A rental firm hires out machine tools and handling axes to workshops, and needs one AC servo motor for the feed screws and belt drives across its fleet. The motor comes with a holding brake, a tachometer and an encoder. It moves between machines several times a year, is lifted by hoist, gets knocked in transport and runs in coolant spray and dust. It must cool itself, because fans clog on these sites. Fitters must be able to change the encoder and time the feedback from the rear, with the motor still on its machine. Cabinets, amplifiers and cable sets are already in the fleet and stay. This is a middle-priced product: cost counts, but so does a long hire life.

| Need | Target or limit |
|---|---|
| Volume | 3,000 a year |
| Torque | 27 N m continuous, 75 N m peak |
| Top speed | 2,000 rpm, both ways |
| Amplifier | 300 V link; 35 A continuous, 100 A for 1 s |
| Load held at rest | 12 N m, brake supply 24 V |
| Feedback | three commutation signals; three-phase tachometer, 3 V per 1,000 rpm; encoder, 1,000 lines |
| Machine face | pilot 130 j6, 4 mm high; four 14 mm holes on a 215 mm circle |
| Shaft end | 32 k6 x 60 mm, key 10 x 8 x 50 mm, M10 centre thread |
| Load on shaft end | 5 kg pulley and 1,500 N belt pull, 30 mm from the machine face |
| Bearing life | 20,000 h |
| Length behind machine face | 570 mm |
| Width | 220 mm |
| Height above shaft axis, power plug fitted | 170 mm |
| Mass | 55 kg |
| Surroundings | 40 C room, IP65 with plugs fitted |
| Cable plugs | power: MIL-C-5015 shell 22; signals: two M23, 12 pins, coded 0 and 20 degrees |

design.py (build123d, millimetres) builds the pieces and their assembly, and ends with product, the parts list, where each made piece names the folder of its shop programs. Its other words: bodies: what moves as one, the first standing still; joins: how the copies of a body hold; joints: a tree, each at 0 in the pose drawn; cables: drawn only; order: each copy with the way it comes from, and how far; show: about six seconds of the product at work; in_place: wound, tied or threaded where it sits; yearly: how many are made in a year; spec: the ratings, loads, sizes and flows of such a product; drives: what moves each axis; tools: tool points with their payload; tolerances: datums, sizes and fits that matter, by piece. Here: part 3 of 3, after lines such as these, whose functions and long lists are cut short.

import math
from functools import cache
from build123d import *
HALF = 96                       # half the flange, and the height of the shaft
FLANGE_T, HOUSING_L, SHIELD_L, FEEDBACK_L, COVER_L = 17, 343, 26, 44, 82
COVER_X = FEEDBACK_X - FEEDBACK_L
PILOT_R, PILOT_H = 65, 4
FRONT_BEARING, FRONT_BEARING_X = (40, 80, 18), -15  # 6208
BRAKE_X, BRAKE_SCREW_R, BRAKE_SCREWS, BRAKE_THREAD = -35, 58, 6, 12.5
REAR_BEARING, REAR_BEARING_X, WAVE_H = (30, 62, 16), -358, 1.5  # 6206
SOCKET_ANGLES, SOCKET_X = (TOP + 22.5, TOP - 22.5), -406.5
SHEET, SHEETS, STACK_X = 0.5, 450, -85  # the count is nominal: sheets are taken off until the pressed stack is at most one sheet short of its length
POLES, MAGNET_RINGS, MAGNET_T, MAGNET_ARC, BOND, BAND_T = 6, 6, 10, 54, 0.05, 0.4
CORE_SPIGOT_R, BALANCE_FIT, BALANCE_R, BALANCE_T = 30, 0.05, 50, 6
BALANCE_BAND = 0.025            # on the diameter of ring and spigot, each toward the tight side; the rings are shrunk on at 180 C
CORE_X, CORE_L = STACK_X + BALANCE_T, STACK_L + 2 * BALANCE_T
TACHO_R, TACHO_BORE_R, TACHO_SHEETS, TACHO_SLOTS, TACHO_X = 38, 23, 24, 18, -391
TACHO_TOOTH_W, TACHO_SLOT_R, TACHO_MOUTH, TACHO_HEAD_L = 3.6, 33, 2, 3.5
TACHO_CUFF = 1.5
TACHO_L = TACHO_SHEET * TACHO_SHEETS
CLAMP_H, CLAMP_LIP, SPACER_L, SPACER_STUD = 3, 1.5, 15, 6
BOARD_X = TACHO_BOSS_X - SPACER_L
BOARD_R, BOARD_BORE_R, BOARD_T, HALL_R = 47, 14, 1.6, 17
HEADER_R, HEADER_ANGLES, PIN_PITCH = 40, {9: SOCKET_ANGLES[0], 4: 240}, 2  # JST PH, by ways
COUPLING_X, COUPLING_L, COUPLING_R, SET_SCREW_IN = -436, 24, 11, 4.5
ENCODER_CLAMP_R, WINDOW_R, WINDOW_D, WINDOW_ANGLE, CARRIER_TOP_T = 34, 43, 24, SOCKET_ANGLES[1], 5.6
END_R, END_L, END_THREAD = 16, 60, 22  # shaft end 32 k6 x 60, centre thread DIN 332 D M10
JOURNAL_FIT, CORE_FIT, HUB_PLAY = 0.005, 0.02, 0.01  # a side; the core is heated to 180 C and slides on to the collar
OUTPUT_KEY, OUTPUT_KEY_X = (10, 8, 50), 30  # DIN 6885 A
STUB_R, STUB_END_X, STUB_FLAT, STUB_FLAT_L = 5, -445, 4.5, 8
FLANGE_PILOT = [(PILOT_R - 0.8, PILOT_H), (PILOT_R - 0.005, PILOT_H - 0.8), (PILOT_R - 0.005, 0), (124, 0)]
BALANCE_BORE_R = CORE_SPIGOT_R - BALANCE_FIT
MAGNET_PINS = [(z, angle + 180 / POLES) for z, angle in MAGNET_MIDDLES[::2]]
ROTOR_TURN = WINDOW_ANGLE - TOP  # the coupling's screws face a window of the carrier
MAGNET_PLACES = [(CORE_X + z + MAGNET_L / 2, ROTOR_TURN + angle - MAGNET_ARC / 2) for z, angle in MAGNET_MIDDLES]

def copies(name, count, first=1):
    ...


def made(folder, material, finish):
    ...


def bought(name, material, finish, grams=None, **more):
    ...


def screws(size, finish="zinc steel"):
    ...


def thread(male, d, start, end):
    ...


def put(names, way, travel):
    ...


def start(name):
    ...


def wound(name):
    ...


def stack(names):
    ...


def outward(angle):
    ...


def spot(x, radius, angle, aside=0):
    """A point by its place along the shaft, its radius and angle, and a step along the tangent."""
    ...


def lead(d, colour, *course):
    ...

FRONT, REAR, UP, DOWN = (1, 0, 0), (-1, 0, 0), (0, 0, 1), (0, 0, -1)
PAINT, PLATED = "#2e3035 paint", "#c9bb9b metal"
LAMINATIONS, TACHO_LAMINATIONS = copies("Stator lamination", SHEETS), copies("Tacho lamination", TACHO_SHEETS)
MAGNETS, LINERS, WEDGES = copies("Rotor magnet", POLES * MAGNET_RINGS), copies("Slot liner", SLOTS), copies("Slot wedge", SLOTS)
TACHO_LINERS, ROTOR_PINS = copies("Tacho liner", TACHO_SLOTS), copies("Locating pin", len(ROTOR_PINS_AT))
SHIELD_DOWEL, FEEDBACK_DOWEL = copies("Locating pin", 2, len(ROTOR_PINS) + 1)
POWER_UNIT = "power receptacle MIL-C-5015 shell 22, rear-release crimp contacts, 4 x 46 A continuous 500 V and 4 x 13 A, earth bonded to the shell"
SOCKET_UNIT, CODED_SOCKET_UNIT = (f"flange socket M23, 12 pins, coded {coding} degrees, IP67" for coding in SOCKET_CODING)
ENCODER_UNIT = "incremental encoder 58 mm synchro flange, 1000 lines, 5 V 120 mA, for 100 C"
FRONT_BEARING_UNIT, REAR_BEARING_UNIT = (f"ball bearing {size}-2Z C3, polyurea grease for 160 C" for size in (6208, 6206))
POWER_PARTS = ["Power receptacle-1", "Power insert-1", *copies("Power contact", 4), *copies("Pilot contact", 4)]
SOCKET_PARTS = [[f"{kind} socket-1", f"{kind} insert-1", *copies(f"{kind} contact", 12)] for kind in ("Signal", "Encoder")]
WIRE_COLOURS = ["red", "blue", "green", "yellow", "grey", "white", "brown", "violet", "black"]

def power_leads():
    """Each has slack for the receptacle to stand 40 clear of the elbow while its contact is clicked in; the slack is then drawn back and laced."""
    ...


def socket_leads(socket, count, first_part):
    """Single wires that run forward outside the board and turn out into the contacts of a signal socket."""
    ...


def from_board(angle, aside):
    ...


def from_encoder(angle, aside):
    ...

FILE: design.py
def tacho_leads():
    """Three phases and the star point, round the board's edge."""
    angle, x, head_x = HEADER_ANGLES[4], BOARD_X - BOARD_T - 2.75, TACHO_X - TACHO_L - TACHO_CUFF - TACHO_HEAD_L / 2 - 0.3
    inward, middle = outward(angle + 180), (x + head_x) / 2
    return [lead(0.8, WIRE_COLOURS[5 + k], (spot(x, HEADER_R + 5.5, angle, aside), outward(angle)), (spot(middle, HEADER_R + 12.5, angle, aside), FRONT),
                 (spot(head_x, HEADER_R + 5.5, angle, aside), inward), (spot(head_x, TACHO_SLOT_R + 0.9, angle, aside), inward))
            for k, aside in enumerate((-3, -1, 1, 3))]


product = {
    "name": "AC servo motor, 192 mm frame, with brake, tachometer and encoder",
    "yearly": 3000,
    "pieces": {
        "Housing": made("housing", "aluminium 6063-T6", PAINT),
        "Front flange": made("front_flange", "aluminium A380", PAINT),
        "Rear shield": made("rear_shield", "aluminium A380", PAINT),
        "Feedback housing": made("feedback_housing", "aluminium A380", PAINT),
        "Cover": made("cover", "aluminium A380", PAINT),
        "Power elbow": made("power_elbow", "aluminium A380", PAINT),
        "Encoder carrier": made("encoder_carrier", "aluminium A380", "aluminium"),
        "Rating plate": made("rating_plate", "aluminium 5052-H32", "#3c3c3c paint"),
        # Both are of fully processed strip, insulated on both sides
        "Stator lamination": made("stator_lamination", "electrical steel M400-50A", "steel"),
        "Tacho lamination": made("tacho_lamination", "electrical steel M400-50A", "steel"),
        "Shaft": made("shaft", "steel C45", "steel"),
        "Rotor core": made("rotor_core", "structural steel S355", "steel"),
        "Balance ring": made("balance_ring", "aluminium 6061-T6", "aluminium"),
        "Tacho hub": made("tacho_hub", "free-cutting steel 11SMnPb30", "zinc steel"),
        "Commutation hub": made("commutation_hub", "free-cutting steel 11SMnPb30", "zinc steel"),
        "Hall board": made("hall_board", "FR4", "green plastic"),
        "Stator winding": bought("enamelled copper wire 4 x 1.25 mm class F, wound as the motor's stator winding, 3 phases of 78 turns, 28.5 A", "copper", "copper", 7000),
        "Tacho winding": bought("enamelled copper wire 0.4 mm, wound as the tachometer's three phases of 198 turns, 3 V per 1000 rpm", "copper", "copper", 64),
        "Slot liner": bought("slot liner, aramid-polyester laminate 0.25 mm, class F", "PET", "#e8dfc0 plastic", 3.4, flexible=True),
        "Slot wedge": bought("slot closure, folded polyester strip 12 x 0.35, class F", "PET", "#d8c98f plastic", 1.4, flexible=True),
        "Tacho liner": bought("slot liner, polyester film 0.25 mm, 15 long", "PET", "#e8dfc0 plastic", flexible=True),
        "Lead sleeve": bought("glass-silicone sleeving 6 mm, class H", "silicone", "#b5482f rubber"),
        "Stator ring": bought("snap ring for bores, without lugs, 160 x 2.5", "spring steel", "blackened steel", flexible=True),
        "Locating pin": bought("grooved pin ISO 8745 4 x 10", "free-cutting steel 11SMnPb30", "steel"),
        "Thermal switch": bought("thermal switch 155 C, normally closed, 24 V 1 A", "PBT-GF30", "white plastic", 2),
        "Rotor magnet": bought("ferrite arc magnet Y33H-2, 0.42 T, HcJ 305 kA/m or more, 10 thick", "ferrite", "#3a3a3c plastic", 80),
        "Rotor band": bought("glass fibre banding tape with epoxy", "glass fibre", "#b9b070 plastic", 55),
        "Tacho magnet": bought("ferrite ring magnet 44 x 34 x 14, six poles", "ferrite", "#3a3a3c plastic", 41),
        "Tacho sleeve": bought("thin-wall stainless tube 44.7 x 0.3 x 14", "stainless steel 304", "stainless steel"),
        "Commutation magnet": bought("ferrite ring magnet 42 x 26 x 3, six poles on the face", "ferrite", "#3a3a3c plastic", 12),
        # Each bearing is one bought unit, listed as its turning and its standing ring
        "Front bearing inner ring": bought(FRONT_BEARING_UNIT, "bearing steel 100Cr6", "steel", 120),
        "Front bearing outer ring": bought(FRONT_BEARING_UNIT, "bearing steel 100Cr6", "steel", 250),
        "Rear bearing inner ring": bought(REAR_BEARING_UNIT, "bearing steel 100Cr6", "steel", 65),
        "Rear bearing outer ring": bought(REAR_BEARING_UNIT, "bearing steel 100Cr6", "steel", 135),
        "Shim": bought("shim ring DIN 988 40 x 50 x 0.5", "spring steel", "steel"),
        "Outer shim": bought("shim ring DIN 988 63 x 80 x 0.5", "spring steel", "steel"),
        "Circlip": bought("circlip DIN 471 40 x 1.75", "spring steel", "blackened steel", flexible=True),
        "Wave washer": bought("wave spring washer 61 x 51 x 0.5, four waves, free height 3.5, 180 N at 1.5", "spring steel", "blackened steel", flexible=True),
        "Shaft seal": bought("radial shaft seal DIN 3760 AS 38 x 55 x 7 FKM, two lips, greased, stainless spring", "rubber FKM", "#4a3028 rubber", 14),
        "Housing O-ring": {"bought": "ORING 164x3", "material": "rubber FKM"},
        "Feedback O-ring": {"bought": "ORING 114x2", "material": "rubber FKM"},
        "Cover O-ring": {"bought": "ORING 122x2", "material": "rubber NBR"},
        "Output key": bought("parallel key DIN 6885 A 10 x 8 x 50", "steel C45", "steel"),
        "Brake key": bought("parallel key DIN 6885 A 12 x 8 x 28", "steel C45", "steel"),
        "Hub key": bought("parallel key DIN 6885 A 5 x 5 x 28", "steel C45", "steel"),
        "Stator key": bought("parallel key DIN 6885-3 A 8 x 5 x 90", "steel C45", "steel"),
        "Brake body": bought("permanent-magnet holding brake 14 N m, 24 V 18 W: magnet body", "mild steel S235", "zinc steel", 1100),
        "Brake hub": bought("permanent-magnet holding brake 14 N m: armature on its hub", "mild steel S235", "steel", 450),
        "Brake plug": bought("latching plug, 2 ways, keyed, 2 A, 125 C", "PA6-GF30", "white plastic"),
        "Shaft nut": {"bought": "ISO4035 M12x1"},
        "Shaft washer": {"bought": "ISO7089 M12"},
        "Synchro clamp": bought("synchro clamp 14 mm for M3", "stainless steel 303", "stainless steel"),
        "Board spacer": bought("hexagon spacer M3 x 15, male-female", "brass C360", "brass",
                               threads=[thread(True, 3, (0, 0, 0), (0, 0, -SPACER_STUD)), thread(False, 3, (0, 0, SPACER_L), (0, 0, SPACER_L - 7))]),
        "Signal header": bought("JST PH header, 9 ways, side entry, for 105 C", "PA6", "white plastic"),
        "Signal plug": bought("JST PH plug, 9 ways, keyed, for 105 C", "PA6", "white plastic"),
        "Tacho header": bought("JST PH header, 4 ways, side entry, for 105 C", "PA6", "white plastic"),
        "Tacho plug": bought("JST PH plug, 4 ways, keyed, for 105 C", "PA6", "white plastic"),
        "Bellows coupling": bought("bellows coupling 22 x 24, bores 10 and 6", "stainless steel 304", "stainless steel", 20, threads=[
            thread(False, 4, (0, COUPLING_R, z), (0, bore_r, z)) for z, bore_r in ((-SET_SCREW_IN, STUB_R), (SET_SCREW_IN - COUPLING_L, 3))]),
        "Coupling screw": {"bought": "ISO4026 M4x6"},
        "Encoder case": bought(ENCODER_UNIT, "aluminium 6061-T6", "aluminium", 240),
        "Encoder shaft": bought(ENCODER_UNIT, "stainless steel 303", "stainless steel", 15),
        "Encoder plug": bought("JST PH plug, 8 ways, keyed, for 105 C", "PA6", "white plastic"),
        "Power receptacle": bought(POWER_UNIT, "brass C360", PLATED),
        "Power insert": bought(POWER_UNIT, "PBT-GF30 V0", "#3b3226 plastic"),
        "Power contact": bought(POWER_UNIT, "brass C360", "brass"),
        "Pilot contact": bought(POWER_UNIT, "brass C360", "brass"),
        "Signal socket": bought(SOCKET_UNIT, "brass C360", PLATED),
        "Signal insert": bought(SOCKET_UNIT, "PBT-GF30 V0", "#3b3226 plastic"),
        "Signal contact": bought(SOCKET_UNIT, "brass C360", "brass"),

        "Encoder socket": bought(CODED_SOCKET_UNIT, "brass C360", PLATED),
        "Encoder insert": bought(CODED_SOCKET_UNIT, "PBT-GF30 V0", "#3b3226 plastic"),
        "Encoder contact": bought(CODED_SOCKET_UNIT, "brass C360", "brass"),
        "Power gasket": bought("flange gasket for shell 22, 1 mm", "rubber FKM", "black rubber"),
        "Socket gasket": bought("flange gasket for M23 socket, 1 mm", "rubber NBR", "black rubber"),
        "Earth lug": bought("ring terminal M4, 4 mm2, angled", "copper", "zinc steel"),
        "Earth washer": bought("toothed lock washer DIN 6797 A M4", "spring steel", "zinc steel"),  # drawn flat, without its teeth
        # These bite through the paint, so that the eight screws bond shell, elbow and housing across the gaskets; drawn flat
        "Bonding washer": bought("toothed lock washer DIN 6797 A M3", "spring steel", "blackened steel"),
        "Lead grommet": bought("oval sleeve grommet for an opening 24 x 16, silicone, cut to length and notched", "silicone", "black rubber"),
        # Eyes, outer screws and washers are bought plated and take their paint with the finished motor
        "Lifting eye": bought("lifting eye bolt DIN 580 M8", "steel C45", PAINT, threads=[thread(True, 8, (0, 0, 0), (0, 0, -13))]),
        "Drive rivet": bought("round head grooved pin ISO 8746 2 x 5", "stainless steel 304", "stainless steel"),
        "Warning plate": bought("warning plate 75 x 40 x 0.5, hot surface, sign ISO 7010 W017, for 150 C", "aluminium 5052-H32", "#f2c200 paint"),
        "Shield washer": bought("washer ISO 7092 M8", "steel DC01", PAINT),
        "Shield screw": screws("M8x25", PAINT),
        "Cover screw": screws("M4x12", PAINT),
        "Elbow screw": screws("M3x14", PAINT),
        "Receptacle screw": screws("M3x10", PAINT),
        "Socket screw": screws("M2.5x8", PAINT),
        "Feedback screw": screws("M5x12"),
        "Brake screw": screws("M5x16"),
        "Carrier screw": screws("M4x12"),
        "Clamp screw": screws("M3x10"),
        "Board screw": screws("M3x6"),
        "Earth screw": screws("M4x8"),
    },
    "bodies": {
        "frame": ["Housing-1"],
        "rotor": ["Shaft-1", "Rotor core-1", *ROTOR_PINS, *copies("Balance ring", 2), *MAGNETS, "Rotor band-1", "Output key-1", "Brake key-1", "Hub key-1", "Brake hub-1",
                  "Front bearing inner ring-1", "Rear bearing inner ring-1", "Shim-1", "Circlip-1", "Tacho hub-1", "Tacho magnet-1", "Tacho sleeve-1",
                  "Commutation hub-1", "Commutation magnet-1", "Shaft washer-1", "Shaft nut-1", "Bellows coupling-1", *copies("Coupling screw", 2), "Encoder shaft-1"],
    },
    "joins": [
        *[[a, b, "weld"] for a, b in zip(LAMINATIONS, LAMINATIONS[1:])],  # TIG seams along the four notches
        *[[sheet, "Housing-1", "press"] for sheet in (LAMINATIONS[SHEETS // 10], LAMINATIONS[-SHEETS // 10])],  # the bonded shrink fit holds the other sheets as well
        *[[name, "Housing-1", "snap"] for name in copies("Stator ring", 2)], ["Lead sleeve-1", "Housing-1", "glue"],
        *[[a, b, "glue"] for a, b in zip(TACHO_LAMINATIONS, TACHO_LAMINATIONS[1:])],  # bonding varnish
        *[[strip, "Stator winding-1", "glue"] for strip in LINERS + WEDGES + ["Thermal switch-1"]],  # impregnating resin
        *[[strip, "Tacho winding-1", "glue"] for strip in TACHO_LINERS],
        [LINERS[0], LAMINATIONS[0], "glue"], [TACHO_LINERS[0], TACHO_LAMINATIONS[0], "glue"],  # the resin bonds every slot to every sheet
        ["Housing O-ring-1", "Front flange-1", "press"], ["Housing O-ring-2", "Rear shield-1", "press"],  # stretched into their grooves
        *[[name, "Encoder case-1", "clamp"] for name in copies("Synchro clamp", 3, 4)],
        *[[name, "Shaft-1", "press"] for name in ("Rotor core-1", ROTOR_PINS[0], "Front bearing inner ring-1",
                                                  "Rear bearing inner ring-1", "Output key-1", "Brake key-1", "Hub key-1")],
        *[[name, "Rotor core-1", "press"] for name in ROTOR_PINS[1:] + copies("Balance ring", 2)],  # the rings grip to 150 C
        [SHIELD_DOWEL, "Housing-1", "press"], [FEEDBACK_DOWEL, "Rear shield-1", "press"],
        *[[name, "Rotor core-1", "glue"] for name in MAGNETS],
        ["Stator key-1", "Housing-1", "glue"],  # it is bonded in the 180 sheets that it passes too
        ["Shaft nut-1", "Shaft-1", "glue"], *[[name, "Bellows coupling-1", "glue"] for name in copies("Coupling screw", 2)],  # thread locker, as on all screws but those that carry the earth
        ["Lead grommet-1", "Housing-1", "press"],  # it springs into the opening
        ["Rotor band-1", MAGNETS[0], "glue"],  # wound wet and cured on all the magnets
        ["Circlip-1", "Shaft-1", "snap"],
        ["Shaft seal-1", "Front flange-1", "press"],
        ["Tacho magnet-1", "Tacho hub-1", "glue"], ["Tacho sleeve-1", "Tacho magnet-1", "glue"], ["Commutation magnet-1", "Commutation hub-1", "glue"],
        ["Signal header-1", "Hall board-1", "solder"], ["Tacho header-1", "Hall board-1", "solder"],
        ["Signal plug-1", "Signal header-1", "press"], ["Tacho plug-1", "Tacho header-1", "press"], ["Encoder plug-1", "Encoder case-1", "press"],  # friction locks
        ["Brake plug-1", "Brake body-1", "press"],  # its latch isn't drawn
        *[[name, parts[1], "press"] for parts in (POWER_PARTS, *SOCKET_PARTS) for name in parts[:1] + parts[2:]],  # each connector is bought whole
        *[[name, "Housing-1", "press"] for name in copies("Drive rivet", 4)],
    ],
    "joints": [{"name": "shaft", "type": "hinge", "on": "frame", "moves": "rotor", "at": [0, 0, HALF], "axis": list(FRONT)}],
    "drives": [{"joint": "shaft", "by": ["Stator winding-1", MAGNETS[0]], "rated": 27, "peak": 75, "speed": 12000, "brake": True}],
    "tools": [{"on": "Shaft-1", "at": [OUTPUT_KEY_X, 0, HALF], "payload_kg": 5}],  # a pulley or coupling
    # Rails, all from the cabinet:
    #   motor, 300 V link, 28.5 A: amplifier - three power contacts - 4 mm2 leads - stator winding. The amplifier limits the 82 A peak to 1 s, which warms them by 3 K
    #   earth: fourth power contact - 4 mm2 lead - lug on the housing's bare seat; and contact - strap - shell - toothed washers - elbow - housing
    #   brake, 24 V 0.75 A: cabinet relay with suppressor - two pilot contacts - sleeve above the stack - plug - brake coil
    #   thermal switch, 24 V 10 mA: amplifier input - two pilot contacts - rear winding head
    #   Hall latches, 15 V 55 mA, and tachometer, 6 V a phase at 2000 rpm: amplifier - near socket - nine wires - Hall board - four wires - tachometer winding
    #   encoder, 5 V 120 mA: machine control - far socket - eight wires - encoder plug
    # The cabinet's stop button opens the amplifier's contactor and drops the brake supply.
    "cables": power_leads() + socket_leads(0, 9, from_board) + socket_leads(1, 8, from_encoder) + tacho_leads(),
    "order": [
        start("Housing-1"), put("Stator ring-1", REAR, 55), put("Lead sleeve-1", FRONT, 305), put(SHIELD_DOWEL, REAR, 12),
        {"group": "stator", "steps": [
            *stack(LAMINATIONS), {"put": LINERS, "in_place": "opened"},  # pushed in folded, they spring open in the slots
            wound("Stator winding-1"), {"put": WEDGES, "in_place": "threaded"},  # drawn in behind the coils
            put("Thermal switch-1", REAR, 10), put("Stator key-1", DOWN, 5)]},
        put("@stator", FRONT, 336),  # upright, both at 150 C and the stack coated with epoxy; they stay at that heat until it has cured
        put("Stator ring-2", FRONT, 72), put("Lead grommet-1", UP, 20),
        # The receptacle is wired while both ends of the housing are open, so that the slack of its leads is drawn back in full view.
        put("Earth lug-1", UP, 10), put("Earth washer-1", UP, 10), put("Earth screw-1", UP, 25), put("Power gasket-1", UP, 15), put("Power elbow-1", UP, 20),
        put(["Bonding washer-2", "Bonding washer-3"], UP, 50), put(["Elbow screw-2", "Elbow screw-3"], UP, 65),
        *[{"put": [name], "path": [[0, 0, lift], [0, side * 15, 0]]} for k, side in ((1, 1), (4, -1))
          for name, lift in ((f"Bonding washer-{k}", 2), (f"Elbow screw-{k}", 14.5))],
        put("Power gasket-2", FRONT, 10), put(POWER_PARTS, FRONT, 40), put(copies("Bonding washer", 4, 5), FRONT, 25), put(copies("Receptacle screw", 4), FRONT, 35),
        {"group": "flange", "steps": [
            start("Front flange-1"), put("Housing O-ring-1", REAR, 18), put("Outer shim-1", REAR, 24),
            put(["Front bearing outer ring-1", "Front bearing inner ring-1"], REAR, 24),
            put("Brake body-1", REAR, 10), put(copies("Brake screw", BRAKE_SCREWS), REAR, 40)]},
        {"group": "rotor", "steps": [
            start("Shaft-1"), put(ROTOR_PINS[0], outward(WINDOW_ANGLE), 15), put("Rotor core-1", FRONT, 380),
            put("Balance ring-1", REAR, 140), put("Balance ring-2", FRONT, 160),
            *[put(name, outward(ROTOR_TURN + angle), 20) for name, (_, angle) in zip(ROTOR_PINS[1:], MAGNET_PINS)],
            *[put(name, outward(turn + MAGNET_ARC / 2), 25) for name, (_, turn) in zip(MAGNETS, MAGNET_PLACES)], wound("Rotor band-1"),
            put(["Brake key-1", "Hub key-1"], outward(WINDOW_ANGLE), 15), put("Brake hub-1", FRONT, 140),
            put(["Rear bearing inner ring-1", "Rear bearing outer ring-1"], REAR, 90),
            put("@flange", FRONT, 130), put("Shim-1", FRONT, 80), put("Circlip-1", FRONT, 80), put("Shaft seal-1", FRONT, 75), put("Output key-1", outward(WINDOW_ANGLE), 15),
            put("Brake plug-1", UP, 45)]},  # with the rotor on its guide, 60 short of home
        put("@rotor", FRONT, 440),
        put(copies("Shield washer", 4), FRONT, 20), put(copies("Shield screw", 4), FRONT, 45),
        {"group": "shield", "steps": [start("Rear shield-1"), put("Wave washer-1", FRONT, 30), put("Housing O-ring-2", FRONT, 15), put(FEEDBACK_DOWEL, REAR, 20)]},
        put("@shield", REAR, 100),
        put(copies("Shield washer", 4, 5), REAR, 25), put(copies("Shield screw", 4, 5), REAR, 50),
        {"group": "feedback", "steps": [
            start("Feedback housing-1"), put("Feedback O-ring-1", FRONT, 10),
            *[step for k, angle in enumerate(SOCKET_ANGLES) for step in (
                put(f"Socket gasket-{k + 1}", outward(angle), 15), put(SOCKET_PARTS[k], outward(angle), 25),
                put(copies("Socket screw", 4, 4 * k + 1), outward(angle), 30))]]},
        put("@feedback", REAR, 70), put(copies("Feedback screw", 4), REAR, 70),
        {"group": "tacho stator", "steps": [*stack(TACHO_LAMINATIONS), {"put": TACHO_LINERS, "in_place": "opened"}, wound("Tacho winding-1")]},
        put("@tacho stator", REAR, 65), put(copies("Synchro clamp", 3), REAR, 50), put(copies("Clamp screw", 3), REAR, 55), put(copies("Board spacer", 3), REAR, 55),
        {"group": "tacho rotor", "steps": [start("Tacho hub-1"), put("Tacho magnet-1", FRONT, 20), put("Tacho sleeve-1", FRONT, 20)]},
        put("@tacho rotor", REAR, 60),
        {"group": "board", "steps": [start("Hall board-1"), put(["Signal header-1", "Tacho header-1"], REAR, 10)]},
        put("@board", REAR, 35), put(copies("Board screw", 3), REAR, 35),
        *[{"put": [name], "path": [[6 * v for v in outward(HEADER_ANGLES[ways])], [-30, 0, 0]]} for name, ways in (("Signal plug-1", 9), ("Tacho plug-1", 4))],
        {"group": "commutation rotor", "steps": [start("Commutation hub-1"), put("Commutation magnet-1", FRONT, 25)]},
        put("@commutation rotor", REAR, 45), put("Shaft washer-1", REAR, 25), put("Shaft nut-1", REAR, 25),
        put("Bellows coupling-1", REAR, 15), put("Coupling screw-1", outward(WINDOW_ANGLE), 15),
        put("Encoder carrier-1", REAR, 40), put(copies("Carrier screw", 3), REAR, 50),
        put(["Encoder case-1", "Encoder shaft-1"], REAR, 20),
        *[put(name, outward(WINDOW_ANGLE + 60 + 120 * k), 15) for k, name in enumerate(copies("Synchro clamp", 3, 4))],
        put(copies("Clamp screw", 3, 4), REAR, 55), put("Coupling screw-2", outward(WINDOW_ANGLE), 45), put("Encoder plug-1", outward(WINDOW_ANGLE), 15),
        put("Cover O-ring-1", REAR, 80), put("Cover-1", REAR, 80), put(copies("Cover screw", 4), REAR, 30),
        put(["Rating plate-1", "Warning plate-1"], UP, 10), put(copies("Drive rivet", 4), UP, 10), put(copies("Lifting eye", 2), UP, 50),
    ],
    "show": [{"move": {"shaft": 720}, "seconds": 2}, {"move": {"shaft": 450}, "seconds": 1}, {"move": {"shaft": 540}, "seconds": 0.8},
             {"move": {"shaft": -360}, "seconds": 1.5}, {"move": {"shaft": 0}, "seconds": 1}],
    "tolerances": {
        "Balance ring": {"features": [{"at": [BALANCE_BORE_R, 0, -BALANCE_T / 2], "size": [-BALANCE_BAND, 0]}]},
        "Rotor core": {"features": [{"at": [CORE_SPIGOT_R, 0, z], "size": [0, BALANCE_BAND]} for z in (-BALANCE_T / 2, BALANCE_T / 2 - CORE_L)]},
        # The shaft end and both journals are k6, and are drawn at the middle of that band
        "Shaft": {"features": [{"at": [radius + JOURNAL_FIT, 0, z], "size": "js6"} for radius, z in (
            (END_R, OUTPUT_KEY_X), *((d / 2, x - width / 2) for (d, _, width), x in ((FRONT_BEARING, FRONT_BEARING_X), (REAR_BEARING, REAR_BEARING_X))))]},
        "Front flange": {"features": [{"at": [FLANGE_PILOT[1][0], 0, PILOT_H / 2], "size": [-0.001, 0.024]}]},  # pilot 130 j6
    },
    "spec": {"grams": 48000, "size": [END_L - COVER_X + COVER_L, 2 * HALF, None], "volts": 300, "ip": 65,
             "mates": [["Front flange-1", "PCD 215"], ["Shaft-1", "M10"]],
             "loads": [{"on": "Shaft-1", "newtons": 1500, "way": list(DOWN), "at": [OUTPUT_KEY_X, 0, HALF]}, {"joint": "shaft", "newton_metres": 75}]},
}
